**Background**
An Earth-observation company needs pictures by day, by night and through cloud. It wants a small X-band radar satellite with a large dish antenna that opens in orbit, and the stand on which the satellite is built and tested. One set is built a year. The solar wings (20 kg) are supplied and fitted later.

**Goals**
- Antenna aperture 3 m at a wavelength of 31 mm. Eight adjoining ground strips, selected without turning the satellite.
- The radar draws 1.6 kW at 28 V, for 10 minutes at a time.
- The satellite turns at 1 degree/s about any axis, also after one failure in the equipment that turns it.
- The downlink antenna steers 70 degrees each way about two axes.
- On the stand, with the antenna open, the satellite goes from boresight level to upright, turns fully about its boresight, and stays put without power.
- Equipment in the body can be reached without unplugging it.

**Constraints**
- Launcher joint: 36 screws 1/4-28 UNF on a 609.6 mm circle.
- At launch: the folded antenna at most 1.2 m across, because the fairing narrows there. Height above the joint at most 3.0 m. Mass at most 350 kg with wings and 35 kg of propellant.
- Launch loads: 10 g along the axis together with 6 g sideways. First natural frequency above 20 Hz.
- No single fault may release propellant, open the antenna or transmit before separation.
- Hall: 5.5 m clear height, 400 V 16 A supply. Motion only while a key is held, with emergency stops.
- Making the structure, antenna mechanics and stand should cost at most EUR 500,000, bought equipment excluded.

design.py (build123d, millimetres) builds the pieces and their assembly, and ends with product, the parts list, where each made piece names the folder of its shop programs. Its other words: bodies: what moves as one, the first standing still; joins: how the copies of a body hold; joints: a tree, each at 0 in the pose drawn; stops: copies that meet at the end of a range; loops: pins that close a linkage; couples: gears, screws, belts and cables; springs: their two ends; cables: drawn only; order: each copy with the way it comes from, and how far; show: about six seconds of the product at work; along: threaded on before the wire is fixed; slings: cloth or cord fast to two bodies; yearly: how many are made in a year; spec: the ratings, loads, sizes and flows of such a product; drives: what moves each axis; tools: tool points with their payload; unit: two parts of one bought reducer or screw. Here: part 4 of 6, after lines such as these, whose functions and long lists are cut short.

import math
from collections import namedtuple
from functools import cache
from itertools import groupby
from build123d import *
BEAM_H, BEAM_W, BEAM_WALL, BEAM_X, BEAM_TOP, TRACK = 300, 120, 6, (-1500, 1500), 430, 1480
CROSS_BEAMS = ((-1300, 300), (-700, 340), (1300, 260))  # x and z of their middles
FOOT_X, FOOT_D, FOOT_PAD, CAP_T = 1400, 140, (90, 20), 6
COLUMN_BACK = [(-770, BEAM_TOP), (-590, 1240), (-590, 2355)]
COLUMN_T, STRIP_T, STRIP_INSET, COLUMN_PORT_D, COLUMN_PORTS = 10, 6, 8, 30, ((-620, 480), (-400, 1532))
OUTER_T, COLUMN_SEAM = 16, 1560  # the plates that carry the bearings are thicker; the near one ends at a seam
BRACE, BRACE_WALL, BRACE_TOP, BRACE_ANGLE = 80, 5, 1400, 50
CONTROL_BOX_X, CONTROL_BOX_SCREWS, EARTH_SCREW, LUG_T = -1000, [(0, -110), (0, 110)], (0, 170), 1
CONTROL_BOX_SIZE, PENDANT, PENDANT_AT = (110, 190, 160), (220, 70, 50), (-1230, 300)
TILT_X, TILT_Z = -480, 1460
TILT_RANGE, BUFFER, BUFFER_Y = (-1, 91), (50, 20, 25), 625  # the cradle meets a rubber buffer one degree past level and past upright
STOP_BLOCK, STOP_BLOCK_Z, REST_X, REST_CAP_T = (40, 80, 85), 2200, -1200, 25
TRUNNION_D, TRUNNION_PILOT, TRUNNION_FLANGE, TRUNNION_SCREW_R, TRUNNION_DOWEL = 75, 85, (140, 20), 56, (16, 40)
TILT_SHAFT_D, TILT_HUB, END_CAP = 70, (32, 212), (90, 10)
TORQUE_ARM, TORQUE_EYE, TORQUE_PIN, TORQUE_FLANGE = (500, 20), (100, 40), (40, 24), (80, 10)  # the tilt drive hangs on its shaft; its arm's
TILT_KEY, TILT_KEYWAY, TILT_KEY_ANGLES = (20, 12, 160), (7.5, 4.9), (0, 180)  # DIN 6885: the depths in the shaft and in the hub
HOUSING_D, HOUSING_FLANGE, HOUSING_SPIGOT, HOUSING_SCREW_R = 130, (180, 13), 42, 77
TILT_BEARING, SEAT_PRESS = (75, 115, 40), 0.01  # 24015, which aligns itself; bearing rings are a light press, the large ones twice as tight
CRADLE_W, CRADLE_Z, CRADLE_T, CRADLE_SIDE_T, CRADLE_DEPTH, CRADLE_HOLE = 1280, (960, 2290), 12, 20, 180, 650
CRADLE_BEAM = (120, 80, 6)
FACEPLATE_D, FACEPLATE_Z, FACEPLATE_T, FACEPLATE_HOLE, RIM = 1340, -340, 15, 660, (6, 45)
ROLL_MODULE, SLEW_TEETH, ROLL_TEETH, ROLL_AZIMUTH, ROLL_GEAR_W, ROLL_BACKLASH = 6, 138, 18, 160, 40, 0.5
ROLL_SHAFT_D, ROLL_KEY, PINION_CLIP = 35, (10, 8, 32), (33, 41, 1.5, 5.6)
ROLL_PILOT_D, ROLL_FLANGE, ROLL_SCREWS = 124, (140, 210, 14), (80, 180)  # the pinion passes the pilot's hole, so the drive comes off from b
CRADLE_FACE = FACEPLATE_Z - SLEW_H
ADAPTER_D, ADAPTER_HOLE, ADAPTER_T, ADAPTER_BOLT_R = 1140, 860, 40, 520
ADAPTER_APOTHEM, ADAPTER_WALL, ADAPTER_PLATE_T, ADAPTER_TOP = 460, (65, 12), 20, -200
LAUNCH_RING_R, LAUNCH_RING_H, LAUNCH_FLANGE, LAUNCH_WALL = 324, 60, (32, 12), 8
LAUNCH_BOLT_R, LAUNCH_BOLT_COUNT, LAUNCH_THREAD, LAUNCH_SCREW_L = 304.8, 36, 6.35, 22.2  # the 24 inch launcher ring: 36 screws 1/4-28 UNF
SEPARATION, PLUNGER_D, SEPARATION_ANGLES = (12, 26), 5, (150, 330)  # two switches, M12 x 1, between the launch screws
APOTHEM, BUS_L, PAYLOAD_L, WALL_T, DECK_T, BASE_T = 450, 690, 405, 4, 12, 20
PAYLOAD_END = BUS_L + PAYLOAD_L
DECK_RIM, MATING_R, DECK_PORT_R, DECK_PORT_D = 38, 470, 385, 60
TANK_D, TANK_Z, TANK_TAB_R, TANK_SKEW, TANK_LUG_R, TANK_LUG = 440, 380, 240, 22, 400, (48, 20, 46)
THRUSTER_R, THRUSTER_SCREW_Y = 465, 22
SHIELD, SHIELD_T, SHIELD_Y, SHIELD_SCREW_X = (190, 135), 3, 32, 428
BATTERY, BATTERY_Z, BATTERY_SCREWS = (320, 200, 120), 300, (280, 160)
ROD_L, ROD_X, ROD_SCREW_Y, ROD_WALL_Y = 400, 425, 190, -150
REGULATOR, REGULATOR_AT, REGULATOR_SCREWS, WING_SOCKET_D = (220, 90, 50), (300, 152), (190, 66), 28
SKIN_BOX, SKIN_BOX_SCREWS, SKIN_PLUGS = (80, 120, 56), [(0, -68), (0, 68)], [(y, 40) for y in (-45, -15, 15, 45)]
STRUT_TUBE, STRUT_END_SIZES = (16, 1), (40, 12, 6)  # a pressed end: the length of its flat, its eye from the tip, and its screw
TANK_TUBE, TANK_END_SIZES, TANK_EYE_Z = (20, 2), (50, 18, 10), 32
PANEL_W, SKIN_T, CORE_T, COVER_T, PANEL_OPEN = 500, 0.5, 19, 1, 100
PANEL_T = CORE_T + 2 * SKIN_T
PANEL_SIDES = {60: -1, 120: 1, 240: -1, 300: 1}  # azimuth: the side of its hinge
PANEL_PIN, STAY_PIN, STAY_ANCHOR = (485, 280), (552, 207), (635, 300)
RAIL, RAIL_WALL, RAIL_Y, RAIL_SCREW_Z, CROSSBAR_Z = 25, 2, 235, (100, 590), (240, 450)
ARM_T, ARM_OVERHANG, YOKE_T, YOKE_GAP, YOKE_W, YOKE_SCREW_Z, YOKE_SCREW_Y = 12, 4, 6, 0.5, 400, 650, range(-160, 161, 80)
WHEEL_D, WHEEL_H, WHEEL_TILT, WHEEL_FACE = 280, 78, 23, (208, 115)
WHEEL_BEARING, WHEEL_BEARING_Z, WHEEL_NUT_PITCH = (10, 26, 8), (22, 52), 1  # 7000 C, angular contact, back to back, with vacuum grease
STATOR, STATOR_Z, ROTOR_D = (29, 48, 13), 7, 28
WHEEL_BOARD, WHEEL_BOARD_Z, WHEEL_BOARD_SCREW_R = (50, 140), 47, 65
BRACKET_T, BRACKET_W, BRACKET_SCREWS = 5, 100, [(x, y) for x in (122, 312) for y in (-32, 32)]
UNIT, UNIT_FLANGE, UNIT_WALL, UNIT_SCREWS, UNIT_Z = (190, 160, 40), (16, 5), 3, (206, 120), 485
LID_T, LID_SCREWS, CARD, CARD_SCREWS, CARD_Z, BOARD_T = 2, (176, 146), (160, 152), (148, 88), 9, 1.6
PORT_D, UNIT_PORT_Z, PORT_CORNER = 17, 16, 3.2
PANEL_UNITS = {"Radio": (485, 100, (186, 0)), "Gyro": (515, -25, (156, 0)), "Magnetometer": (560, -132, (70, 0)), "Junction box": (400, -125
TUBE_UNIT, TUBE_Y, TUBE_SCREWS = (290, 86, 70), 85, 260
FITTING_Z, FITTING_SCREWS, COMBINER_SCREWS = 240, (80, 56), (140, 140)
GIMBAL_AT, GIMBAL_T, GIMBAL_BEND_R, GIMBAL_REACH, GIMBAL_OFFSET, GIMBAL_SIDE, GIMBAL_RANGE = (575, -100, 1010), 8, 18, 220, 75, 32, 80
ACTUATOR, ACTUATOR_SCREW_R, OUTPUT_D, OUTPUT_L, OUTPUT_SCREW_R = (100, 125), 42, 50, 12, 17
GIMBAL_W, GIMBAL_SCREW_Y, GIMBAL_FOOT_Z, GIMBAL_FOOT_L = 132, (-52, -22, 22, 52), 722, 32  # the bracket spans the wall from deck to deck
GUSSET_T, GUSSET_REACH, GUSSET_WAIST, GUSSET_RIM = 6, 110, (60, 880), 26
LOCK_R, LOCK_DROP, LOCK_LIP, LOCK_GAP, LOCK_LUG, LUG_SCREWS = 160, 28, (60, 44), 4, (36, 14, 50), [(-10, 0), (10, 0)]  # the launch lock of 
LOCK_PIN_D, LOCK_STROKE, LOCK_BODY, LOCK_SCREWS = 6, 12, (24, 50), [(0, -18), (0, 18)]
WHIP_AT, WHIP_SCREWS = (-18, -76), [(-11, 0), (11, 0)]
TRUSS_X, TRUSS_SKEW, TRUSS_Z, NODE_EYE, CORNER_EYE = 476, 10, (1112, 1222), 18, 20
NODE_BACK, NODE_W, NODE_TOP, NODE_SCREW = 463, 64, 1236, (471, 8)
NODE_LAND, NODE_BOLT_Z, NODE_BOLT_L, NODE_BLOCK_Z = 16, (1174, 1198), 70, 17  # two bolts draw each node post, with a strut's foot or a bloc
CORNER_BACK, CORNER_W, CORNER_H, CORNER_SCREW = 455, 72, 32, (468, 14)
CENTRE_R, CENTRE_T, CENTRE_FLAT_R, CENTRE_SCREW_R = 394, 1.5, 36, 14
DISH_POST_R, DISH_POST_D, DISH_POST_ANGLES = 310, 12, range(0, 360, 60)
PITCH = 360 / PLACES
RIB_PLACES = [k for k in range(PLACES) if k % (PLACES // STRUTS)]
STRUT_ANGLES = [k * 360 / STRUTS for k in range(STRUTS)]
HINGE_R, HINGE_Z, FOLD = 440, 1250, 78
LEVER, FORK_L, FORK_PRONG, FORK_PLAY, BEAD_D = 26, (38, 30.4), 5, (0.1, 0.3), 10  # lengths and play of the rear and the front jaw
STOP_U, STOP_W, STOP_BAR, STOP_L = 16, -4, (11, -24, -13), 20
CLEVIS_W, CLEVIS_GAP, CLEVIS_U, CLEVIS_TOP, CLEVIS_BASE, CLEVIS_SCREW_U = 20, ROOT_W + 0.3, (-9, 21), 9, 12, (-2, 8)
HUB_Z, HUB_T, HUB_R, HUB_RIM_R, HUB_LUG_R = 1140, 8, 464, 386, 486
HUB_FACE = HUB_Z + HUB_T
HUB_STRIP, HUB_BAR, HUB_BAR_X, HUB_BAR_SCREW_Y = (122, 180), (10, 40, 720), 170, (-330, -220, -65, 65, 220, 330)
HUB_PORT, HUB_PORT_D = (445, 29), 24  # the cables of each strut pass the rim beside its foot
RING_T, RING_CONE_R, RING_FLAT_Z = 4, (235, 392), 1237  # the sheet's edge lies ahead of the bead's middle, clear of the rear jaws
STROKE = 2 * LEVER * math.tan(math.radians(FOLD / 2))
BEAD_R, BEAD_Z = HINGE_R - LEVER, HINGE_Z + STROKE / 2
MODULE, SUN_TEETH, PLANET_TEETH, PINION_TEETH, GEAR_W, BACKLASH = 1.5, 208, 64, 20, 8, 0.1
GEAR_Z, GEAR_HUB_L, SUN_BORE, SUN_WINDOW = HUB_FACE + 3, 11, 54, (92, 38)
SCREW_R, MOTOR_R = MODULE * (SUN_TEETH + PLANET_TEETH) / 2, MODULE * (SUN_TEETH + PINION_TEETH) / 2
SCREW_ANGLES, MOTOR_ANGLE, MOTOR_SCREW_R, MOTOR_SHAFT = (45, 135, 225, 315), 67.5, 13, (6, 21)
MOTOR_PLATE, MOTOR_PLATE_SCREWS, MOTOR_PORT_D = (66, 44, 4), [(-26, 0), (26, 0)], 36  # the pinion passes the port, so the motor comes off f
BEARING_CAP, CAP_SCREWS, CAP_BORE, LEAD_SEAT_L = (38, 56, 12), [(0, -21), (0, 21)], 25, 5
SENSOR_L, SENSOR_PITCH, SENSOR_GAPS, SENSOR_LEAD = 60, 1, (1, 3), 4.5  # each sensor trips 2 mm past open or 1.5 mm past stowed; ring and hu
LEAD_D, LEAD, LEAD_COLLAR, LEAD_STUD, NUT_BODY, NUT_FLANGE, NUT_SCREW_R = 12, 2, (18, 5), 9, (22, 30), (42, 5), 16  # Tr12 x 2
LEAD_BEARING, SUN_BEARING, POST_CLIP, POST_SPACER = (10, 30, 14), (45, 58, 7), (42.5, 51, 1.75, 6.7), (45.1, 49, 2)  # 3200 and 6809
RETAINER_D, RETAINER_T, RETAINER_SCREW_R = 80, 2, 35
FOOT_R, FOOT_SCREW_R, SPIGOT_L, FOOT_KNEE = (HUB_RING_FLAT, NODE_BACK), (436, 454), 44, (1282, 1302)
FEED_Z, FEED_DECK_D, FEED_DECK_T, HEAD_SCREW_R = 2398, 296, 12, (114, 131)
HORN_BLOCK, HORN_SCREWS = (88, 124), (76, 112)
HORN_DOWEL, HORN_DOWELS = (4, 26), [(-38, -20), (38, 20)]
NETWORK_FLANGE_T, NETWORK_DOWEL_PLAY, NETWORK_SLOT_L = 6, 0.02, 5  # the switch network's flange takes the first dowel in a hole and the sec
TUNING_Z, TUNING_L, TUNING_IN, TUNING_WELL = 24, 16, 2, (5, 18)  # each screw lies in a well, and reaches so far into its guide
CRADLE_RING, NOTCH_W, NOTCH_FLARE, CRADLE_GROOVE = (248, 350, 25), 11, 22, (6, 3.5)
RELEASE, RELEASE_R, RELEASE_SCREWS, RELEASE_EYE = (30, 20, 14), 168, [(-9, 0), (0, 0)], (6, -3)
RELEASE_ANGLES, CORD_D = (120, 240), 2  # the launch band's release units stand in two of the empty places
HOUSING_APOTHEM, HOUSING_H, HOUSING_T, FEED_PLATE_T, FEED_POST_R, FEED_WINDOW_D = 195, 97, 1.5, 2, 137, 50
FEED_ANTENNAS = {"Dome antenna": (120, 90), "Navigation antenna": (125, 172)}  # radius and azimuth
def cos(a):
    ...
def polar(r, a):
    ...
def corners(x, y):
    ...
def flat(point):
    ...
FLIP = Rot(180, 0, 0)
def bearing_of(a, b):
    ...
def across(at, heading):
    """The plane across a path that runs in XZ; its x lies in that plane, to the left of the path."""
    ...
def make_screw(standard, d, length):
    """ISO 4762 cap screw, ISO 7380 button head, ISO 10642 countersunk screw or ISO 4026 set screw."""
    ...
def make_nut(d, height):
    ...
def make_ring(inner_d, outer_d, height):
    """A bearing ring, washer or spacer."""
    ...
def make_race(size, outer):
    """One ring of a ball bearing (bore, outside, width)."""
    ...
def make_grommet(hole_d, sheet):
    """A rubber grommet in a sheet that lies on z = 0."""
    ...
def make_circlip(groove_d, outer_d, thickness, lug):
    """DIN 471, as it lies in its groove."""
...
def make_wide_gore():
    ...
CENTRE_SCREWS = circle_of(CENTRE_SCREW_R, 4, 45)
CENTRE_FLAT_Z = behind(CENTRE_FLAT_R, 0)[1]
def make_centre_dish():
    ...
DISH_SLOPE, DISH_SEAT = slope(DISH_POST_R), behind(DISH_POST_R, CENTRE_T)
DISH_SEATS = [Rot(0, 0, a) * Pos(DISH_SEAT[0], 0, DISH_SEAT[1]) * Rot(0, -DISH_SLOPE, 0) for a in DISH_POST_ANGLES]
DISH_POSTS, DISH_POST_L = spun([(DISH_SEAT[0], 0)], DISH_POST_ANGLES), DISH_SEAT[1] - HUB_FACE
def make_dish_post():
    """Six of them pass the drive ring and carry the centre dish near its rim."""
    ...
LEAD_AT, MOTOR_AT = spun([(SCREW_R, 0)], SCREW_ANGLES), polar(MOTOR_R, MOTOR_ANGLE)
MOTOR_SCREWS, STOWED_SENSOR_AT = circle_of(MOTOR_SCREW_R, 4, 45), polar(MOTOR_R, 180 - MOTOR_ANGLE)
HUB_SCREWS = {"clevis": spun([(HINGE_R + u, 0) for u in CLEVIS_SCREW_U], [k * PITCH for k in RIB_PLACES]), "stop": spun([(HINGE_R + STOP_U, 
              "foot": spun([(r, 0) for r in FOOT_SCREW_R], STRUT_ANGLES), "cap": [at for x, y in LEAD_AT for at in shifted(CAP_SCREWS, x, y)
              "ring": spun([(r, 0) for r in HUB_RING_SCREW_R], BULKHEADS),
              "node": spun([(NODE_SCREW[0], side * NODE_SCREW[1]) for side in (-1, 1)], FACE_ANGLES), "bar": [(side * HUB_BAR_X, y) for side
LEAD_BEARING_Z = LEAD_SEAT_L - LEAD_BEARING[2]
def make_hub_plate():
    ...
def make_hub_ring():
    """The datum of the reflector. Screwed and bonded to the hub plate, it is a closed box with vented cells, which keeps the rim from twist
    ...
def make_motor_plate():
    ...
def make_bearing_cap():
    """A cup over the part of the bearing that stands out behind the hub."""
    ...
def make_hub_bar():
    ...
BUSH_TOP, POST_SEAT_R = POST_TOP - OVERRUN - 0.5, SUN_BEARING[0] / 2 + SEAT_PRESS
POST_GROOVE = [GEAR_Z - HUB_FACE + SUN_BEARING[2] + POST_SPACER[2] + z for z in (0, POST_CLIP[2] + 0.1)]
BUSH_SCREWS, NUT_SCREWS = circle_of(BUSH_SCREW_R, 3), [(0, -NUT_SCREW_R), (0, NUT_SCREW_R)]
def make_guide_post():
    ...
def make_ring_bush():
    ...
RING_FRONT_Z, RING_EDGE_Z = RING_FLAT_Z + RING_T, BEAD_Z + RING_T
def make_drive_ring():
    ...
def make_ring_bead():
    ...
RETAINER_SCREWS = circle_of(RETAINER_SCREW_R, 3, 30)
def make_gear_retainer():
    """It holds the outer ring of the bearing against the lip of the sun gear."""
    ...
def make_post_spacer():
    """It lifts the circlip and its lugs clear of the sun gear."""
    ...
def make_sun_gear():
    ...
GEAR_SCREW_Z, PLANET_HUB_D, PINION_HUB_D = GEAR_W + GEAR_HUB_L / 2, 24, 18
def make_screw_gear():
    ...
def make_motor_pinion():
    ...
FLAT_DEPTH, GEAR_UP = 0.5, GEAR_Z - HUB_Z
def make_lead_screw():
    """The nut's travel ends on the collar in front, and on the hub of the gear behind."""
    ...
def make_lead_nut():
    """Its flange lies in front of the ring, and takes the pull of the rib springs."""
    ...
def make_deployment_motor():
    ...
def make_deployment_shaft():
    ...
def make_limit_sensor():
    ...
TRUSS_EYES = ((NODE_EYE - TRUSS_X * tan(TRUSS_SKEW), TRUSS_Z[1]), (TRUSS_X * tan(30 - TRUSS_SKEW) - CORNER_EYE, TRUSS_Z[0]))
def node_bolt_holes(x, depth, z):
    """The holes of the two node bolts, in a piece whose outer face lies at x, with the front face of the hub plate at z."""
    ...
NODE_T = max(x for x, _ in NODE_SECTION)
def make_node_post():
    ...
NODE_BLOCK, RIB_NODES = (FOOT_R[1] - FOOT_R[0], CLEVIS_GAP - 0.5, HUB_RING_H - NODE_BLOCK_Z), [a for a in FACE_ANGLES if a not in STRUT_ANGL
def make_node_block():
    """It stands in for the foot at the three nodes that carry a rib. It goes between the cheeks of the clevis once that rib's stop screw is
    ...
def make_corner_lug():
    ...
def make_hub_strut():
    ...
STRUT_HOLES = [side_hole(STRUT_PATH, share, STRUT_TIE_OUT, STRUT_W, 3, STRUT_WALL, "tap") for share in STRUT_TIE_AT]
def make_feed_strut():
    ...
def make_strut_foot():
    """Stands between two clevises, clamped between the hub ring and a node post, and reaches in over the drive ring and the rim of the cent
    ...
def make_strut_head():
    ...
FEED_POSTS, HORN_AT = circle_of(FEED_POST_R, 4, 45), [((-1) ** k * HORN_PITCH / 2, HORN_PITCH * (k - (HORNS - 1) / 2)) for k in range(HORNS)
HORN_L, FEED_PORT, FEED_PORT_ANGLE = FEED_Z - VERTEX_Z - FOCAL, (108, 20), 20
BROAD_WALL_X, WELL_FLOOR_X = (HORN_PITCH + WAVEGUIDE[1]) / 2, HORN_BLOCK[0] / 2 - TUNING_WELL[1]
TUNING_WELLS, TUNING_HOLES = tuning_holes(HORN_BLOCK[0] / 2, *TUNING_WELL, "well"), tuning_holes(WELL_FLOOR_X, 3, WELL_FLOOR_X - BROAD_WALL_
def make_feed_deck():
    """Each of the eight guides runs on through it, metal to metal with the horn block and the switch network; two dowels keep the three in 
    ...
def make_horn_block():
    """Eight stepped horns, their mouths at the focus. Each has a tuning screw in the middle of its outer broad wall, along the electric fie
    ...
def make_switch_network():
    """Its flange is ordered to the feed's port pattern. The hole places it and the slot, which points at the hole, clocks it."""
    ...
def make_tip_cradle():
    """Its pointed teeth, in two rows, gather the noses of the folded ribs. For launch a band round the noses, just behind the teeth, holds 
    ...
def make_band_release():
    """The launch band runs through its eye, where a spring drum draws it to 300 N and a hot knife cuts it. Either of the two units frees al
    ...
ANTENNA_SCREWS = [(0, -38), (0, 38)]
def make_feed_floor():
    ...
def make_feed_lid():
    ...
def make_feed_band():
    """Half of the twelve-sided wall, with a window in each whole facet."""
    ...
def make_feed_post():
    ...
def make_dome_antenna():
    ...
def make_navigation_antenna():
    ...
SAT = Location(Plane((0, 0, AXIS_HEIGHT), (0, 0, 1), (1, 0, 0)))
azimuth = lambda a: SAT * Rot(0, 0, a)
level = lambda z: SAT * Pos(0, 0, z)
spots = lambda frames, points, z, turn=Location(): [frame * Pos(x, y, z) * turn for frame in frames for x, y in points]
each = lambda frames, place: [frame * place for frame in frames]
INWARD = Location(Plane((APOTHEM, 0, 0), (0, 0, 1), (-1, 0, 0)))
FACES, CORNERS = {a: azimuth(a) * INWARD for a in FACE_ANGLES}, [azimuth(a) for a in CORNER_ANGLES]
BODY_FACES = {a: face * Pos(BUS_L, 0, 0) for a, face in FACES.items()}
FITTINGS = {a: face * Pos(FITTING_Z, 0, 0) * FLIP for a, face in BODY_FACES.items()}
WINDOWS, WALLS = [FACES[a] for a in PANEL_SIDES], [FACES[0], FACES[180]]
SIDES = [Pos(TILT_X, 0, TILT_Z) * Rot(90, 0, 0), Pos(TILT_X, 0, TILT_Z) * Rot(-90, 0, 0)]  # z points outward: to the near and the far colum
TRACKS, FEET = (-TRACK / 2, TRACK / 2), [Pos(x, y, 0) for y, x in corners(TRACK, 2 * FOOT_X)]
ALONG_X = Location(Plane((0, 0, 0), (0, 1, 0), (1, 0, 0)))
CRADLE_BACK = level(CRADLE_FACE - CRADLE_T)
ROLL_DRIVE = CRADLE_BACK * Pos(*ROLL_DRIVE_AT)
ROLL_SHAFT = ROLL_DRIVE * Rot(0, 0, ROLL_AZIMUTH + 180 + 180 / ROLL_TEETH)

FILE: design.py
TILT_DRIVE = SIDES[1] * Pos(0, 0, OUTER_Y)
END_CAPS = [TILT_DRIVE * Pos(0, TORQUE_ARM[0], TORQUE_FLANGE[1] + TORQUE_EYE[1]), TILT_DRIVE * Pos(0, 0, TILT_HUB[1])]

BUFFERS = [Pos(STOP_BUFFER_X + BUFFER[1], BUFFER_Y, STOP_BLOCK_Z) * Rot(0, -90, 0), Pos(REST_X, BUFFER_Y, REST_BUFFER_Z - BUFFER[1])]
CONTROL_BOX = Pos(CONTROL_BOX_X, TRACKS[0], BEAM_TOP) * Rot(0, 0, 90)
ADAPTER_Z = FACEPLATE_Z + FACEPLATE_T

OPENED = [azimuth(a) * Pos(PANEL_PIN[0], side * PANEL_PIN[1]) * Rot(0, 0, side * PANEL_OPEN) * Pos(-PANEL_PIN[0], -side * PANEL_PIN[1]) for a, side in PANEL_SIDES.items()]
PANELS, HANDS = each(OPENED, INWARD), list(PANEL_SIDES.values())
WHEELS = each(PANELS, WHEEL_ON_PANEL)
YOKES = [azimuth(a) * end for a in (0, 180) for end in (Location(), Pos(0, 0, BUS_L) * FLIP)]
PANEL_PINS = [frame * Pos(PANEL_PIN[0], side * PANEL_PIN[1]) for frame, side in zip(OPENED, HANDS)]
STAY_PINS = [frame * Pos(STAY_PIN[0], -side * STAY_PIN[1]) for frame, side in zip(OPENED, HANDS)]
STAY_WAY = bearing_of(STAY_ANCHOR, flat(swung(STAY_PIN, -1).rotate(Axis.Z, 60)))
STAYS = [azimuth(a + 60 * side) * Pos(STAY_ANCHOR[0], -side * STAY_ANCHOR[1], STAY_Z) * Rot(0, 0, -side * STAY_WAY) for a, side in PANEL_SIDES.items()]
UNITS = [*[panel * Pos(UNIT_Z, 0, 0) * Rot(0, 0, 90 - 90 * side) for panel, side in zip(PANELS[1:], HANDS[1:])], level(BUS_L + DECK_T) * Rot(0, 0, 180)]
SENSORS = {name: PANELS[0] * Pos(x, y, 0) for name, (x, y, _) in PANEL_UNITS.items()}
SHIELDS = [azimuth(a) * Pos(SHIELD_SCREW_X, -side * SHIELD_Y, 0) * FLIP for a, side in PANEL_SIDES.items()]
SEPARATIONS = [azimuth(a) * Pos(LAUNCH_BOLT_R, 0, -LAUNCH_RING_H) for a in SEPARATION_ANGLES]
THRUSTERS = each(CORNERS, Pos(THRUSTER_R, 0, 0) * FLIP)
SKIN_CONNECTOR, REGULATORS = azimuth(180) * Pos(DECK_PORT_R, 0, 0) * FLIP, each(WALLS, Pos(*REGULATOR_AT, WALL_T))
RODS = [*[azimuth(a) * Pos(ROD_X, 0, BUS_L - DECK_T) * FLIP for a in ROD_ANGLES], FACES[180] * Pos(BUS_L / 2, ROD_WALL_Y, WALL_T) * Rot(0, 0, 90)]
TANK_LUGS = [SAT * plane for plane in TANK_PLANES]
TANK_STRUTS = [lug * Pos(TANK_EYES[1][0] / 2, side * (TANK_LUG[1] / 2 + TANK_TUBE[1]), (TANK_EYES[0][1] + TANK_Z) / 2) * Rot(0, -bearing_of(*TANK_EYES), 0) * Rot(-90 * side, 0, 0)
               for lug, side in zip(TANK_LUGS, TANK_SIDES)]
TUBES = {a: spots([face], [(PAYLOAD_L / 2, -TUBE_Y), (PAYLOAD_L / 2, TUBE_Y)], WALL_T) for a, face in BODY_FACES.items()}
COMBINER = level(PAYLOAD_END - DECK_T) * FLIP

GIMBAL = azimuth(180) * Pos(*GIMBAL_AT)
GIMBAL_ARM = GIMBAL * Pos(0, 0, OUTPUT_L) * Rot(0, 0, 90)
ELEVATION = GIMBAL_ARM * Pos(GIMBAL_SIDE, -GIMBAL_REACH, GIMBAL_OFFSET) * Rot(0, 90, 0) * Rot(0, 0, 90)
LOCK, LUG, WHIP = GIMBAL * Pos(LOCK_R - GIMBAL_T, 0, -LOCK_DROP) * Rot(0, 90, 0), GIMBAL_ARM * Pos(0, LUG_Y), GIMBAL_ARM * Pos(*WHIP_AT, GIMBAL_T)

HUB, NODES = level(HUB_Z), [azimuth(a) * Pos(NODE_BACK, 0, HUB_FACE) for a in FACE_ANGLES]
TRUSS = [azimuth(a + side * TRUSS_SKEW) * Pos(TRUSS_X + STRUT_TUBE[1], side * (TRUSS_EYES[0][0] + TRUSS_EYES[1][0]) / 2, sum(TRUSS_Z) / 2) * Rot(side * bearing_of(*TRUSS_EYES), 0, 0) * ALONG_X
         for a in FACE_ANGLES for side in (-1, 1)]
HINGES = [azimuth(k * PITCH) * Pos(HINGE_R, 0, HINGE_Z) for k in RIB_PLACES]
BAYS = [k for k in RIB_PLACES if k + 1 in RIB_PLACES]
LEADS = [azimuth(a) * Pos(SCREW_R, 0, HUB_Z) for a in SCREW_ANGLES]
LEAD_SCREWS = each(LEADS, Rot(0, 0, 180 / PLANET_TEETH))
MOTOR = HUB * Pos(*MOTOR_AT, -MOTOR_PLATE[2])
ROTOR = MOTOR * Rot(0, 0, MOTOR_ANGLE + 180 / PINION_TEETH)
PINION = ROTOR * Pos(0, 0, MOTOR_PLATE[2] + GEAR_UP + GEAR_W) * FLIP
STRUT_AT = [azimuth(a) for a in STRUT_ANGLES]
OPEN_SENSOR_R, STOWED_SENSOR_Z = BEAD_R + BEAD_D / 2 + SENSOR_GAPS[0], RING_FLAT_Z - STROKE - SENSOR_GAPS[1]
LIMITS = [STRUT_AT[0] * Pos(OPEN_SENSOR_R, 0, BEAD_Z + SENSOR_LEAD) * Rot(0, 90, 0), SAT * Pos(*STOWED_SENSOR_AT, STOWED_SENSOR_Z) * FLIP]
FLOOR_Z = FEED_Z + FEED_DECK_T + CRADLE_RING[2]
RELEASES = [azimuth(a) * Pos(RELEASE_R, 0, FEED_Z + FEED_DECK_T) for a in RELEASE_ANGLES]
in_holes = lambda frames, holes: [frame * Location(Plane(hole.at, z_dir=-Vector(hole.along))) for frame in frames for hole in holes]
LID_Z = FLOOR_Z + FEED_PLATE_T + HOUSING_H
ANTENNAS = {name: azimuth(a) * Pos(r, 0, LID_Z + FEED_PLATE_T) for name, (r, a) in FEED_ANTENNAS.items()}
eyes = lambda struts, span, tube: spots(struts, [(-span / 2, 0), (span / 2, 0)], tube[1])
set_screw = lambda shaft_d, length: Pos(shaft_d / 2 - FLAT_DEPTH + length, 0, GEAR_SCREW_Z) * Rot(0, 90, 0)

# Screws: standard, thread, length and places
SCREWS = {
    "Housing screw": ("ISO4762", 10, 30, spots(SIDES, HOUSING_SCREWS, HOUSING_Y + HOUSING_FLANGE[1])),
    "Trunnion screw": ("ISO4762", 12, 35, spots(SIDES, TRUNNION_SCREWS, TRUNNION_Y - TRUNNION_FLANGE[1], FLIP)),
    "Tilt drive screw": ("ISO4762", 12, 35, each(END_CAPS, Pos(0, 0, END_CAP[1]))),
    "Control box screw": ("ISO4762", 6, 10, spots([CONTROL_BOX], CONTROL_BOX_SCREWS, 3)),
    "Earth screw": ("ISO4762", 6, 8, spots([CONTROL_BOX], [EARTH_SCREW], LUG_T)),
    "Slewing screw": ("ISO4762", 12, 30, spots([CRADLE_BACK], SLEW_BOLTS[0], 0, FLIP)),
    "Roll drive screw": ("ISO4762", 10, 25, spots([ROLL_DRIVE], ROLL_BOLTS, -ROLL_FLANGE[2], FLIP)),
    "Faceplate screw": ("ISO4762", 12, 30, spots([SAT], SLEW_BOLTS[1], ADAPTER_Z)),
    "Adapter screw": ("ISO4762", 12, 55, spots([SAT], ADAPTER_BOLTS, ADAPTER_Z + ADAPTER_T)),
    "Launch screw": ("ISO4762", LAUNCH_THREAD, LAUNCH_SCREW_L, spots([SAT], LAUNCH_BOLTS, -LAUNCH_RING_H - FLANGE_T, FLIP)),
    "Base ring screw": ("ISO4762", 8, 30, spots([SAT], RING_BOLTS, BASE_T)),
    "Rear longeron screw": ("ISO4762", 8, 40, spots([SAT], LONGERON_BOLTS, 0, FLIP)),
    "Front longeron screw": ("ISO10642", 8, 30, spots([SAT], LONGERON_BOLTS, BUS_L)),
    "Frame screw": ("ISO10642", 4, 10, spots(FACES.values(), FRAME_SCREWS, 0, FLIP)),
    "Tank lug screw": ("ISO4762", 8, 35, spots(TANK_LUGS, TANK_LUG_SCREWS, 0, FLIP)),
    "Tank strut screw": ("ISO4762", TANK_END_SIZES[2], 20, eyes(TANK_STRUTS, math.dist(*TANK_EYES), TANK_TUBE)),
    "Thruster screw": ("ISO4762", 4, 12, spots(THRUSTERS, THRUSTER_SCREWS, 4)),
    "Shield screw": ("ISO4762", 4, 10, spots(SHIELDS, SHIELD_SCREWS, SHIELD_T)),
    "Battery screw": ("ISO7380", 6, 16, spots(WALLS, shifted(corners(*BATTERY_SCREWS), BATTERY_Z), 0, FLIP)),
    "Regulator screw": ("ISO7380", 5, 12, spots(REGULATORS, corners(*REGULATOR_SCREWS), -WALL_T, FLIP)),
    "Skin connector screw": ("ISO4762", 4, 12, spots([SKIN_CONNECTOR], SKIN_BOX_SCREWS, 4)),
    "Torque rod screw": ("ISO4762", 4, 8, spots(RODS, ROD_SCREWS, 4)),
    "Yoke screw": ("ISO4762", 4, 10, [yoke * Pos(APOTHEM + YOKE_T, y, YOKE_SCREW_Z) * Rot(0, 90, 0) for yoke in YOKES for y in YOKE_SCREW_Y]),
    "Yoke stop screw": ("ISO4762", 6, 6, spots(YOKES, YOKE_STOPS, YOKE_Z, FLIP)),
    "Rail screw": ("ISO4762", 5, 16, spots(PANELS, RAIL_SCREWS, -PANEL_T - COVER_T - RAIL_WALL, FLIP)),
    "Bracket screw": ("ISO7380", 5, 25, spots(PANELS, BRACKET_SCREWS, -PANEL_T, FLIP)),
    "Wheel screw": ("ISO4762", 4, 12, spots(WHEELS, WHEEL_SCREWS, -BRACKET_T, FLIP)),
    "Wheel board screw": ("ISO7380", 3, 6, spots(WHEELS, WHEEL_BOARD_SCREWS, WHEEL_BOARD_Z + BOARD_T)),
    "Card screw": ("ISO7380", 3, 8, spots(UNITS, corners(*CARD_SCREWS), CARD_Z + BOARD_T)),
    "Lid screw": ("ISO7380", 3, 8, spots(UNITS, corners(*LID_SCREWS), UNIT[2] + LID_T)),
    "Unit screw": ("ISO4762", 5, 16, spots(UNITS, corners(*UNIT_SCREWS), UNIT_FLANGE[1])),
    "Sensor screw": ("ISO4762", 5, 16, spots(PANELS[:1], [point for points in SENSOR_SCREWS.values() for point in points], 5)),
    "Mating screw": ("ISO4762", 8, 25, spots([SAT], MATING_SCREWS, BUS_L - DECK_T, FLIP)),
    "Body screw": ("ISO10642", 4, 10, spots(BODY_FACES.values(), BODY_SCREWS, 0, FLIP)),
    "Tube screw": ("ISO10642", 4, 10, spots(BODY_FACES.values(), TUBE_SCREW_AT, 0, FLIP)),
    "Combiner screw": ("ISO7380", 5, 20, spots([SAT], corners(*COMBINER_SCREWS), PAYLOAD_END)),
    "Fitting screw": ("ISO4762", 4, 10, spots([FITTINGS[a] for a in (0, 60, 300)], corners(*FITTING_SCREWS), 5)),
    "Gimbal screw": ("ISO4762", 5, 25, spots([BODY_FACES[180]], GIMBAL_TOP_SCREWS, -GIMBAL_T, FLIP)),
    "Gimbal foot screw": ("ISO4762", 5, 12, spots([BODY_FACES[180]], GIMBAL_FOOT_SCREWS, -GIMBAL_T, FLIP)),
    "Lug screw": ("ISO4762", 5, 20, spots([LUG], LUG_SCREWS, GIMBAL_T)),
    "Actuator screw": ("ISO7380", 4, 16, spots([GIMBAL, ELEVATION], ACTUATOR_SCREWS, GIMBAL_T)),
    "Arm screw": ("ISO4762", 4, 16, spots([GIMBAL_ARM], OUTPUT_SCREWS, GIMBAL_T)),
    "Whip screw": ("ISO7380", 4, 8, spots([WHIP], WHIP_SCREWS, 3)),
    "Pin puller screw": ("ISO4762", 4, 10, spots([LOCK], LOCK_SCREWS, -4, FLIP)),
    "Horn screw": ("ISO4762", 4, 12, spots([ELEVATION], OUTPUT_SCREWS, OUTPUT_L + 5)),
    "Corner screw": ("ISO4762", 6, 45, spots(CORNERS, CORNER_SCREWS, PAYLOAD_END + CORNER_H)),
    "Truss screw": ("ISO4762", STRUT_END_SIZES[2], 12, eyes(TRUSS, math.dist(*TRUSS_EYES), STRUT_TUBE)),
    "Node screw": ("ISO4762", 5, 16, spots([HUB], HUB_SCREWS["node"], 0, FLIP)),
    "Hub bar screw": ("ISO7380", 5, 16, spots([HUB], HUB_SCREWS["bar"], HUB_T)),
    "Post screw": ("ISO4762", 4, 16, spots([HUB], CENTRE_SCREWS, 0, FLIP)),
    "Motor screw": ("ISO10642", 3, 8, spots([MOTOR], MOTOR_SCREWS, MOTOR_PLATE[2])),
    "Motor plate screw": ("ISO4762", 4, 12, spots([MOTOR], MOTOR_PLATE_SCREWS, 0, FLIP)),
    "Cap screw": ("ISO4762", 4, 20, spots([HUB], HUB_SCREWS["cap"], -BEARING_CAP[2], FLIP)),
    "Gear set screw": ("ISO4026", 4, 6, [*each(LEAD_SCREWS, Pos(0, 0, GEAR_UP) * set_screw(LEAD_BEARING[0], 6)), PINION * set_screw(MOTOR_SHAFT[0], 6)]),
    "Bush screw": ("ISO7380", 3, 8, spots([SAT], BUSH_SCREWS, RING_FLAT_Z, FLIP)),
    "Lead nut screw": ("ISO7380", 4, 8, spots(LEADS, NUT_SCREWS, RING_FLAT_Z - HUB_Z, FLIP)),
    "Retainer screw": ("ISO7380", 3, 10, spots([SAT], RETAINER_SCREWS, GEAR_Z + GEAR_W)),
    "Dish post screw": ("ISO4762", 5, 20, spots([HUB], DISH_POSTS, 0, FLIP)),
    "Centre screw": ("ISO7380", 4, 10, spots([SAT], CENTRE_SCREWS, CENTRE_FLAT_Z) + [SAT * seat * Pos(0, 0, CENTRE_T) for seat in DISH_SEATS]),
    "Stop screw": ("ISO4026", 4, STOP_L, spots(HINGES, [(STOP_U, 0)], STOP_W - STOP_L, FLIP)),
    "Clevis screw": ("ISO4762", 4, 20, spots([HUB], HUB_SCREWS["clevis"], 0, FLIP)),
    "Hub ring screw": ("ISO4762", 6, 20, spots([HUB], HUB_SCREWS["ring"], 0, FLIP)),
    "Node bolt": ("ISO4762", 8, NODE_BOLT_L, in_holes(NODES, node_bolt_holes(NODE_T, NODE_T, 0))),
    "Foot screw": ("ISO4762", 8, 20, spots([HUB], HUB_SCREWS["foot"], 0, FLIP)),
    "Head screw": ("ISO4762", 8, 25, spots(STRUT_AT, [(r, 0) for r in HEAD_SCREW_R], FEED_Z + FEED_DECK_T)),
    "Horn block screw": ("ISO4762", 4, 30, spots([SAT], corners(*HORN_SCREWS), FEED_Z + FEED_DECK_T + NETWORK_FLANGE_T)),
    "Tuning screw": ("ISO4026", 3, TUNING_L, each(in_holes([level(FEED_Z - HORN_L)], TUNING_HOLES), Pos(0, 0, BROAD_WALL_X - TUNING_IN + TUNING_L - WELL_FLOOR_X))),
    "Tie screw": ("ISO7380", 3, 5, in_holes(STRUT_AT, STRUT_HOLES)),
    "Release screw": ("ISO4762", 4, 25, spots(RELEASES, RELEASE_SCREWS, -RELEASE[2], FLIP)),
    "Cradle screw": ("ISO4762", 5, 50, spots([SAT], FEED_POSTS, FEED_Z, FLIP)),
    "Feed lid screw": ("ISO7380", 5, 12, spots([SAT], FEED_POSTS, LID_Z + FEED_PLATE_T)),
    "Antenna screw": ("ISO7380", 4, 8, spots(ANTENNAS.values(), ANTENNA_SCREWS, -FEED_PLATE_T, FLIP)),
}


# Grommets: hole, sheet and places
GROMMETS = {
    "Inner grommet": (COLUMN_PORT_D, COLUMN_T, [Pos(COLUMN_PORTS[0][0], BEAM_W - COLUMN_Y, COLUMN_PORTS[0][1]) * Rot(90, 0, 0)]),
    "Outer grommet": (COLUMN_PORT_D, OUTER_T, [Pos(COLUMN_PORTS[1][0], COLUMN_T - COLUMN_Y, COLUMN_PORTS[1][1]) * Rot(90, 0, 0)]),
    "Panel grommet": (PORT_D, WALL_T, spots([BODY_FACES[a] for a in (0, 60, 180, 300)], [FITTING_PORT], 0)),
    "Feed grommet": (FEED_PORT[1], FEED_DECK_T, spots(STRUT_AT, [polar(FEED_PORT[0], FEED_PORT_ANGLE)], FEED_Z)),
    "Hub grommet": (HUB_PORT_D, HUB_T, spots(STRUT_AT, [HUB_PORT], HUB_Z)),
}


def grommets(name):
    return copies(make_grommet(*GROMMETS[name][:2]), GROMMETS[name][2])


def screws(name):
    return [place * make_screw(*SCREWS[name][:3]) for place in SCREWS[name][3]]


def copies(piece, places):
    return [place * piece for place in places]


if __name__ == "__main__":
    skin, cover, slim_unit = make_panel_skin(), make_panel_cover(), make_slim_unit()
    assembly = Compound(children=[
        *copies(make_base_beam(), [Pos(BEAM_X[0], y, BEAM_TOP - BEAM_H / 2) * ALONG_X for y in TRACKS]),  # Base beam
        *copies(make_cross_beam(), [Pos(x, (TRACK - BEAM_W) / 2, z) * Rot(90, 0, 0) for x, z in CROSS_BEAMS]),  # Cross beam
        *copies(make_beam_cap(), [Pos(x, y, BEAM_TOP - BEAM_H / 2) * ALONG_X for y in TRACKS for x in (BEAM_X[0] - CAP_T, BEAM_X[1])]),  # Beam cap
        *copies(make_foot_pad(), each(FEET, Pos(0, 0, PAD_Z))),  # Foot pad
        *copies(make_levelling_foot(), FEET),  # Levelling foot
        *copies(make_nut(16, 8), each(FEET, Pos(0, 0, PAD_Z - 8))),  # Foot nut
        *copies(make_column_plate(), [SIDES[0] * Pos(0, 0, z) for z in (COLUMN_Y - BEAM_W, BEAM_W - COLUMN_Y - COLUMN_T)]),  # Column plate
        SIDES[0] * Pos(0, 0, COLUMN_Y - COLUMN_T) * make_outer_plate(),  # Outer plate-1
        SIDES[0] * Pos(0, 0, COLUMN_Y - COLUMN_T) * make_column_head(),  # Column head-1
        SIDES[0] * Pos(0, 0, -OUTER_Y) * make_drive_plate(),  # Drive plate-1
        *copies(make_column_front(), [Pos(TILT_X, y, TILT_Z) for y in TRACKS]),  # Column front
        *copies(make_column_back(), [Pos(TILT_X, y, TILT_Z) for y in TRACKS]),  # Column back
        *copies(make_brace(), [Pos(COLUMN_BACK[1][0] + STRIP_INSET - BRACE_L * cos(BRACE_ANGLE), y, BEAM_TOP) * Rot(0, 90 - BRACE_ANGLE, 0) for y in TRACKS]),  # Brace
        Pos(STOP_BUFFER_X + BUFFER[1] + STOP_BLOCK[0] / 2, COLUMN_Y - BEAM_W, STOP_BLOCK_Z) * Rot(90, 0, 0) * make_stop_block(),  # Stop block-1
        Pos(REST_X, BUFFER_Y, REST_FOOT_Z) * make_rest_post(),  # Rest post-1
        Pos(REST_X, BUFFER_Y, REST_FOOT_Z + REST_POST_L) * make_rest_cap(),  # Rest cap-1
        *copies(make_tilt_buffer(), BUFFERS),  # Tilt buffer
        Pos(PENDANT_AT[0], -COLUMN_Y, PENDANT_AT[1]) * Rot(90, 0, 0) * make_pendant(),  # Pendant-1
        CONTROL_BOX * make_control_box(),  # Control box-1
        CONTROL_BOX * Pos(*EARTH_SCREW) * make_earth_lug(),  # Earth lug-1
        *copies(make_housing_shim(), each(SIDES, Pos(0, 0, OUTER_Y))),  # Housing shim
        *copies(make_bearing_housing(), each(SIDES, Pos(0, 0, HOUSING_Y))),  # Bearing housing
        *copies(make_race(TILT_BEARING, True), each(SIDES, Pos(0, 0, HOUSING_Y - HOUSING_SPIGOT))),  # Tilt bearing outer
        *copies(make_race(TILT_BEARING, False), each(SIDES, Pos(0, 0, HOUSING_Y - HOUSING_SPIGOT))),  # Tilt bearing inner
        TILT_DRIVE * make_tilt_gearmotor(),  # Tilt gearmotor-1
        TILT_DRIVE * make_tilt_output(),  # Tilt output-1
        TILT_DRIVE * Pos(0, TORQUE_ARM[0]) * make_torque_pin(),  # Torque pin-1
        *copies(make_end_cap(), END_CAPS),  # End cap
        SIDES[0] * Pos(0, 0, TRUNNION_Y) * make_trunnion(),  # Trunnion-1
        SIDES[1] * Pos(0, 0, TRUNNION_Y) * make_drive_trunnion(),  # Drive trunnion-1

        *copies(make_key(TILT_KEY), [SIDES[1] * Pos(0, 0, TRUNNION_Y) * key for key in TILT_KEYS]),  # Tilt key
        *copies(make_dowel(*TRUNNION_DOWEL), spots(SIDES, TRUNNION_DOWELS, TRUNNION_Y - TRUNNION_FLANGE[1])),  # Trunnion dowel
        CRADLE_BACK * make_cradle_plate(),  # Cradle plate-1
        *copies(make_cradle_side(), [SIDES[0] * Pos(0, 0, z) for z in (TRUNNION_Y, -CRADLE_W / 2)]),  # Cradle side
        *copies(make_cradle_beam(), [CRADLE_BACK * Pos(CRADLE_MIDDLE + side * (CRADLE_H / 2 - 20 - CRADLE_BEAM[0] / 2), TRUNNION_Y, -CRADLE_BEAM[1] / 2) * Rot(90, 0, 0) for side in (-1, 1)]),  # Cradle beam
        level(CRADLE_FACE) * make_slewing_ring(),  # Slewing ring-1
        level(CRADLE_FACE) * make_slewing_gear(),  # Slewing gear-1
        ROLL_DRIVE * make_roll_gearmotor(),  # Roll gearmotor-1
        ROLL_SHAFT * make_roll_output(),  # Roll output-1
        ROLL_SHAFT * Pos(ROLL_SHAFT_D / 2 - 1, 0, ROLL_GEAR_Z + ROLL_GEAR_W / 2) * make_key(ROLL_KEY),  # Roll key-1
        ROLL_SHAFT * Pos(0, 0, ROLL_GEAR_Z) * make_roll_pinion(),  # Roll pinion-1
        ROLL_SHAFT * Pos(0, 0, ROLL_GEAR_Z + ROLL_GEAR_W) * make_circlip(*PINION_CLIP),  # Pinion circlip-1
        level(FACEPLATE_Z) * make_faceplate(),  # Faceplate-1
        level(FACEPLATE_Z - RIM[1]) * make_faceplate_rim(),  # Faceplate rim-1
        level(ADAPTER_Z) * make_adapter_ring(),  # Adapter ring-1
        *copies(make_adapter_wall(), [azimuth(a) * Pos(ADAPTER_APOTHEM - ADAPTER_WALL[1] / 2, 0, ADAPTER_Z + ADAPTER_T + ADAPTER_WALL[0] / 2) * Rot(90, 0, 0) for a in FACE_ANGLES]),  # Adapter wall
        level(ADAPTER_TOP - ADAPTER_PLATE_T) * make_adapter_plate(),  # Adapter plate-1
        level(ADAPTER_TOP) * make_adapter_drum(),  # Adapter drum-1
        level(-LAUNCH_RING_H) * make_base_ring(),  # Base ring-1
        *copies(make_separation_switch(), SEPARATIONS),  # Separation switch
        *copies(make_separation_plunger(), SEPARATIONS),  # Separation plunger
        SAT * make_base_deck(),  # Base deck-1
        level(BUS_L - DECK_T) * make_mid_deck(),  # Mid deck-1
        *copies(make_bus_longeron(), each(CORNERS, Pos(INNER / cos(30), 0, BASE_T))),  # Bus longeron
        *copies(make_side_frame(), WINDOWS),  # Side frame
        *copies(make_side_wall(), WALLS),  # Side wall
        level(TANK_Z) * make_tank(),  # Tank-1
        *copies(make_tank_lug(), each(TANK_LUGS, Pos(0, 0, BASE_T))),  # Tank lug
        *copies(make_tank_strut(), TANK_STRUTS),  # Tank strut
        *copies(make_thruster(), THRUSTERS),  # Thruster
        *copies(make_plume_shield(), SHIELDS),  # Plume shield
        *copies(make_battery(), each(WALLS, Pos(BATTERY_Z, 0, WALL_T))),  # Battery
        *copies(make_array_regulator(), REGULATORS),  # Array regulator
        SKIN_CONNECTOR * make_skin_connector(),  # Skin connector-1
        *copies(make_torque_rod(), RODS),  # Torque rod
        *copies(make_front_yoke(), YOKES[::2]),  # Front yoke
        *copies(make_rear_yoke(), YOKES[1::2]),  # Rear yoke
        *copies(skin, each(PANELS, Pos(0, 0, -SKIN_T))),  # Inner skin
        *copies(make_panel_core(), each(PANELS, Pos(0, 0, -SKIN_T - CORE_T))),  # Panel core
        *copies(skin, each(PANELS, Pos(0, 0, -PANEL_T))),  # Outer skin
        *copies(cover, each(PANELS[::3], Pos(0, 0, -PANEL_T - COVER_T))),  # Upper cover
        *copies(cover, each(PANELS[1:3], Pos(0, 0, -PANEL_T - COVER_T))),  # Lower cover
        *copies(make_frame_rail(), spots(OPENED, [(FRAME_X + RAIL / 2, -RAIL_Y), (FRAME_X + RAIL / 2, RAIL_Y)], RAIL_START)),  # Frame rail
        *copies(make_frame_bar(), [frame * Pos(FRAME_X + RAIL / 2, RAIL_Y - RAIL / 2, z) * Rot(90, 0, 0) for frame in OPENED for z in CROSSBAR_Z]),  # Frame bar
        *copies(make_frame_arm(), [frame * Pos(0, 0, z) * Rot(90 + 90 * side, 0, 0) for frame, side in zip(OPENED, HANDS) for z in (RAIL_START - ARM_T / 2, BUS_L - RAIL_START + ARM_T / 2)]),  # Frame arm
        *copies(make_shoulder_screw(10), [pin * end for pin in PANEL_PINS for end in (Pos(0, 0, -ARM_OVERHANG) * FLIP, Pos(0, 0, BUS_L + ARM_OVERHANG))]),  # Panel pin
        *copies(make_stay_barrel(), STAYS),  # Stay barrel
        *copies(make_stay_rod(), each(STAYS, Pos(STAY_L, 0, 0))),  # Stay rod
        *copies(make_shoulder_screw(20), each(STAYS, Pos(0, 0, -10))),  # Anchor pin
        *copies(make_nut(6, 3), each(STAYS, Pos(0, 0, YOKE_Z - STAY_Z - 3))),  # Anchor nut
        *copies(make_shoulder_screw(25), each(STAY_PINS, Pos(0, 0, BUS_L + ARM_OVERHANG))),  # Stay pin
        *copies(make_wheel_bracket(), PANELS),  # Wheel bracket
        *copies(make_wheel_base(), WHEELS),  # Wheel base
        *copies(make_race(WHEEL_BEARING, True), [wheel * Pos(0, 0, z) for wheel in WHEELS for z in WHEEL_BEARING_Z]),  # Wheel bearing outer
        *copies(make_race(WHEEL_BEARING, False), [wheel * Pos(0, 0, z) for wheel in WHEELS for z in WHEEL_BEARING_Z]),  # Wheel bearing inner
        *copies(make_ring(*STATOR), each(WHEELS, Pos(0, 0, STATOR_Z))),  # Wheel stator
        *copies(make_wheel_sleeve(), WHEELS),  # Wheel sleeve
        *copies(make_wheel_spacer(), each(WHEELS, Pos(0, 0, SPACER_Z))),  # Wheel spacer
        *copies(make_wheel_rotor(), WHEELS),  # Wheel rotor
        *copies(make_wheel_shaft(), WHEELS),  # Wheel shaft
        *copies(make_nut(8, 4), [wheel * Pos(0, 0, z) for wheel in WHEELS for z in (STATOR_Z - 4, HUB_TOP)]),  # Wheel nut
        *copies(make_flywheel(), WHEELS),  # Flywheel
        *copies(make_wheel_board(), each(WHEELS, Pos(0, 0, WHEEL_BOARD_Z))),  # Wheel board
        *copies(make_wheel_cover(), each(WHEELS, Pos(0, 0, WHEEL_H) * FLIP)),  # Wheel cover
        *copies(make_unit_case(), UNITS),  # Unit case
        *copies(make_unit_lid(), each(UNITS, Pos(0, 0, UNIT[2]))),  # Unit lid
        UNITS[0] * Pos(0, 0, CARD_Z) * make_drive_card(),  # Drive card-1
        UNITS[1] * Pos(0, 0, CARD_Z) * make_power_card(),  # Power card-1
        UNITS[2] * Pos(0, 0, CARD_Z) * make_processor_card(),  # Processor card-1
        UNITS[3] * Pos(0, 0, CARD_Z) * make_radar_card(),  # Radar card-1
        SENSORS["Radio"] * make_radio(),  # Radio-1
        SENSORS["Gyro"] * make_gyro(),  # Gyro-1
        SENSORS["Magnetometer"] * make_magnetometer(),  # Magnetometer-1
        SENSORS["Junction box"] * make_junction_box(),  # Junction box-1
        level(BUS_L) * make_payload_deck(),  # Payload deck-1
        level(PAYLOAD_END - DECK_T) * make_top_deck(),  # Top deck-1
        level(PAYLOAD_END) * make_deck_blanket(),  # Deck blanket-1
        *copies(make_payload_longeron(), each(CORNERS, Pos(INNER / cos(30), 0, BUS_L + DECK_T))),  # Payload longeron
        *copies(make_payload_panel(), [face for a, face in BODY_FACES.items() if a != 180]),  # Payload panel
        BODY_FACES[180] * make_gimbal_panel(),  # Gimbal panel-1
        BODY_FACES[120] * Pos(PAYLOAD_L / 2, 0, -COVER_T) * make_radiator_cover(),  # Radiator cover-1
        *copies(make_tube_amplifier(), [place for a in FACE_ANGLES if a != 180 for place in TUBES[a]]),  # Tube amplifier
        TUBES[180][0] * slim_unit,  # Recorder-1
        TUBES[180][1] * slim_unit,  # Downlink transmitter-1
        COMBINER * make_combiner(),  # Combiner-1
        FITTINGS[60] * make_star_tracker(-1),  # Near star tracker-1
        FITTINGS[300] * make_star_tracker(1),  # Far star tracker-1
        FITTINGS[0] * make_sensor_pod(),  # Sensor pod-1
        azimuth(180) * make_gimbal_bracket(),  # Gimbal bracket-1
        *copies(make_gimbal_gusset(), [azimuth(180) * Pos(APOTHEM, GIMBAL_AT[1] + y) * Rot(90, 0, 0) for y in (-GIMBAL_W / 2, GIMBAL_W / 2 + GUSSET_T)]),  # Gimbal gusset
        FACES[180] * Pos(GIMBAL_FOOT_Z, GIMBAL_AT[1], -GIMBAL_T) * make_gimbal_foot(),  # Gimbal foot-1
        LUG * make_lock_lug(),  # Lock lug-1
        *copies(make_actuator_case(), [GIMBAL, ELEVATION]),  # Actuator case
        *copies(make_actuator_output(), [GIMBAL, ELEVATION]),  # Actuator output
        GIMBAL_ARM * make_gimbal_arm(),  # Gimbal arm-1
        WHIP * make_whip_antenna(),  # Whip antenna-1
        LOCK * make_pin_puller(),  # Pin puller-1
        LOCK * make_lock_pin(),  # Lock pin-1
        ELEVATION * Pos(0, 0, OUTPUT_L) * make_downlink_horn(),  # Downlink horn-1
        *copies(make_corner_lug(), each(CORNERS, Pos(CORNER_BACK, 0, PAYLOAD_END))),  # Corner lug
        *copies(make_hub_strut(), TRUSS),  # Hub strut
        *copies(make_node_post(), NODES),  # Node post
        *copies(make_node_block(), [azimuth(a) * Pos(sum(FOOT_R) / 2, 0, HUB_FACE + NODE_BLOCK_Z) for a in RIB_NODES]),  # Node block
        level(HUB_FACE) * make_hub_ring(),  # Hub ring-1
        HUB * make_hub_plate(),  # Hub plate-1
        *copies(make_hub_bar(), [HUB * Pos(side * HUB_BAR_X, HUB_BAR[2] / 2, -HUB_BAR[1] / 2) * Rot(90, 0, 0) for side in (-1, 1)]),  # Hub bar
        level(HUB_FACE) * make_guide_post(),  # Guide post-1
        level(GEAR_Z) * make_race(SUN_BEARING, False),  # Sun bearing inner-1
        level(GEAR_Z) * make_race(SUN_BEARING, True),  # Sun bearing outer-1
        level(GEAR_Z + SUN_BEARING[2]) * make_post_spacer(),  # Post spacer-1
        level(HUB_FACE + POST_GROOVE[0]) * make_circlip(*POST_CLIP),  # Post circlip-1
        level(GEAR_Z - RETAINER_T) * make_gear_retainer(),  # Gear retainer-1
        level(GEAR_Z) * make_sun_gear(),  # Sun gear-1
        *copies(make_race(LEAD_BEARING, True), each(LEADS, Pos(0, 0, LEAD_BEARING_Z))),  # Lead bearing outer
        *copies(make_race(LEAD_BEARING, False), each(LEADS, Pos(0, 0, LEAD_BEARING_Z))),  # Lead bearing inner
        *copies(make_lead_screw(), LEAD_SCREWS),  # Lead screw
        *copies(make_nut(8, 6.8), each(LEADS, Pos(0, 0, LEAD_BEARING_Z - 6.8))),  # Lead screw nut
        *copies(make_screw_gear(), each(LEAD_SCREWS, Pos(0, 0, GEAR_UP))),  # Screw gear
        *copies(make_lead_nut(), each(LEADS, Pos(0, 0, RING_FRONT_Z + NUT_FLANGE[1] - HUB_Z))),  # Lead nut
        *copies(make_bearing_cap(), spots([HUB], LEAD_AT, -BEARING_CAP[2])),  # Bearing cap
        MOTOR * make_motor_plate(),  # Motor plate-1
        MOTOR * make_deployment_motor(),  # Deployment motor-1
        ROTOR * make_deployment_shaft(),  # Deployment shaft-1
        PINION * make_motor_pinion(),  # Motor pinion-1
        SAT * make_drive_ring(),  # Drive ring-1
        level(BEAD_Z) * make_ring_bead(),  # Ring bead-1
        level(BUSH_TOP) * make_ring_bush(),  # Ring bush-1
        *copies(make_limit_sensor(), LIMITS),  # Limit sensor
        *copies(make_nut(8, 4), [LIMITS[0] * Pos(0, 0, FOOT_R[1] - OPEN_SENSOR_R), LIMITS[1] * Pos(0, 0, STOWED_SENSOR_Z - HUB_Z)]),  # Sensor nut
        SAT * make_centre_dish(),  # Centre dish-1
        *copies(make_dish_post(), [azimuth(a) * Pos(DISH_SEAT[0], 0, HUB_FACE) for a in DISH_POST_ANGLES]),  # Dish post
        *copies(make_clevis(), HINGES),  # Clevis
        *copies(make_hinge_pin(), each(HINGES, Pos(0, CLEVIS_W / 2, 0) * Rot(-90, 0, 0))),  # Hinge pin
        *copies(make_rib_spring(), HINGES),  # Rib spring
        *copies(make_rib_root(), HINGES),  # Rib root
        *copies(make_rib(), HINGES),  # Rib
        *copies(make_rib_tip(), each(HINGES, Location(across(flat(RIB_END), RIB_END_HEADING)))),  # Rib tip
        *copies(make_gore(), [azimuth((k + 0.5) * PITCH) for k in BAYS]),  # Gore
        *copies(make_wide_gore(), STRUT_AT),  # Wide gore
        *copies(make_strut_foot(), STRUT_AT),  # Strut foot
        *copies(make_feed_strut(), STRUT_AT),  # Feed strut
        *copies(make_strut_head(), STRUT_AT),  # Strut head
        level(FEED_Z) * make_feed_deck(),  # Feed deck-1
        level(FEED_Z - HORN_L) * make_horn_block(),  # Horn block-1
        *copies(make_dowel(*HORN_DOWEL), spots([SAT], HORN_DOWELS, FEED_Z - 9)),  # Horn dowel
        level(FEED_Z + FEED_DECK_T) * make_switch_network(),  # Switch network-1
        level(FEED_Z + FEED_DECK_T) * make_tip_cradle(),  # Tip cradle-1
        *copies(make_band_release(), RELEASES),  # Band release
        level(FLOOR_Z) * make_feed_floor(),  # Feed floor-1
        *copies(make_feed_band(), [azimuth(a) * Pos(0, 0, LID_Z - HOUSING_H / 2) * Rot(-90, 0, 0) for a in (0, 180)]),  # Feed band
        *copies(make_feed_post(), spots([SAT], FEED_POSTS, FLOOR_Z + FEED_PLATE_T)),  # Feed post
        level(LID_Z) * make_feed_lid(),  # Feed lid-1
        ANTENNAS["Dome antenna"] * make_dome_antenna(),  # Dome antenna-1
        ANTENNAS["Navigation antenna"] * make_navigation_antenna(),  # Navigation antenna-1
        *grommets("Inner grommet"),  # Inner grommet
        *grommets("Outer grommet"),  # Outer grommet
        *grommets("Panel grommet"),  # Panel grommet
        *grommets("Feed grommet"),  # Feed grommet
        *grommets("Hub grommet"),  # Hub grommet
        *screws("Housing screw"),  # Housing screw
        *screws("Trunnion screw"),  # Trunnion screw
        *screws("Tilt drive screw"),  # Tilt drive screw
        *screws("Control box screw"),  # Control box screw
        *screws("Earth screw"),  # Earth screw
        *screws("Slewing screw"),  # Slewing screw
        *screws("Roll drive screw"),  # Roll drive screw
        *screws("Faceplate screw"),  # Faceplate screw
        *screws("Adapter screw"),  # Adapter screw
        *screws("Launch screw"),  # Launch screw
        *screws("Base ring screw"),  # Base ring screw
        *screws("Rear longeron screw"),  # Rear longeron screw
        *screws("Front longeron screw"),  # Front longeron screw
        *screws("Frame screw"),  # Frame screw
        *screws("Tank lug screw"),  # Tank lug screw
        *screws("Tank strut screw"),  # Tank strut screw
        *screws("Thruster screw"),  # Thruster screw
        *screws("Shield screw"),  # Shield screw
        *screws("Battery screw"),  # Battery screw
        *screws("Regulator screw"),  # Regulator screw
        *screws("Skin connector screw"),  # Skin connector screw
        *screws("Torque rod screw"),  # Torque rod screw
        *screws("Yoke screw"),  # Yoke screw
        *screws("Yoke stop screw"),  # Yoke stop screw
        *screws("Rail screw"),  # Rail screw
        *screws("Bracket screw"),  # Bracket screw
        *screws("Wheel screw"),  # Wheel screw
        *screws("Wheel board screw"),  # Wheel board screw
        *screws("Card screw"),  # Card screw
        *screws("Lid screw"),  # Lid screw
        *screws("Unit screw"),  # Unit screw
        *screws("Sensor screw"),  # Sensor screw
        *screws("Mating screw"),  # Mating screw
        *screws("Body screw"),  # Body screw
        *screws("Tube screw"),  # Tube screw
        *screws("Combiner screw"),  # Combiner screw
        *screws("Fitting screw"),  # Fitting screw
        *screws("Gimbal screw"),  # Gimbal screw
        *screws("Gimbal foot screw"),  # Gimbal foot screw
        *screws("Lug screw"),  # Lug screw
        *screws("Actuator screw"),  # Actuator screw
        *screws("Arm screw"),  # Arm screw
        *screws("Whip screw"),  # Whip screw
        *screws("Pin puller screw"),  # Pin puller screw
        *screws("Horn screw"),  # Horn screw
        *screws("Corner screw"),  # Corner screw
        *screws("Truss screw"),  # Truss screw
        *screws("Node screw"),  # Node screw
        *screws("Node bolt"),  # Node bolt
        *screws("Hub ring screw"),  # Hub ring screw
        *screws("Hub bar screw"),  # Hub bar screw
        *screws("Post screw"),  # Post screw
        *screws("Motor screw"),  # Motor screw
        *screws("Motor plate screw"),  # Motor plate screw
        *screws("Cap screw"),  # Cap screw
        *screws("Gear set screw"),  # Gear set screw
        *screws("Bush screw"),  # Bush screw
        *screws("Lead nut screw"),  # Lead nut screw
        *screws("Retainer screw"),  # Retainer screw
        *screws("Dish post screw"),  # Dish post screw
        *screws("Centre screw"),  # Centre screw
        *screws("Stop screw"),  # Stop screw
        *screws("Clevis screw"),  # Clevis screw
        *screws("Foot screw"),  # Foot screw
        *screws("Head screw"),  # Head screw
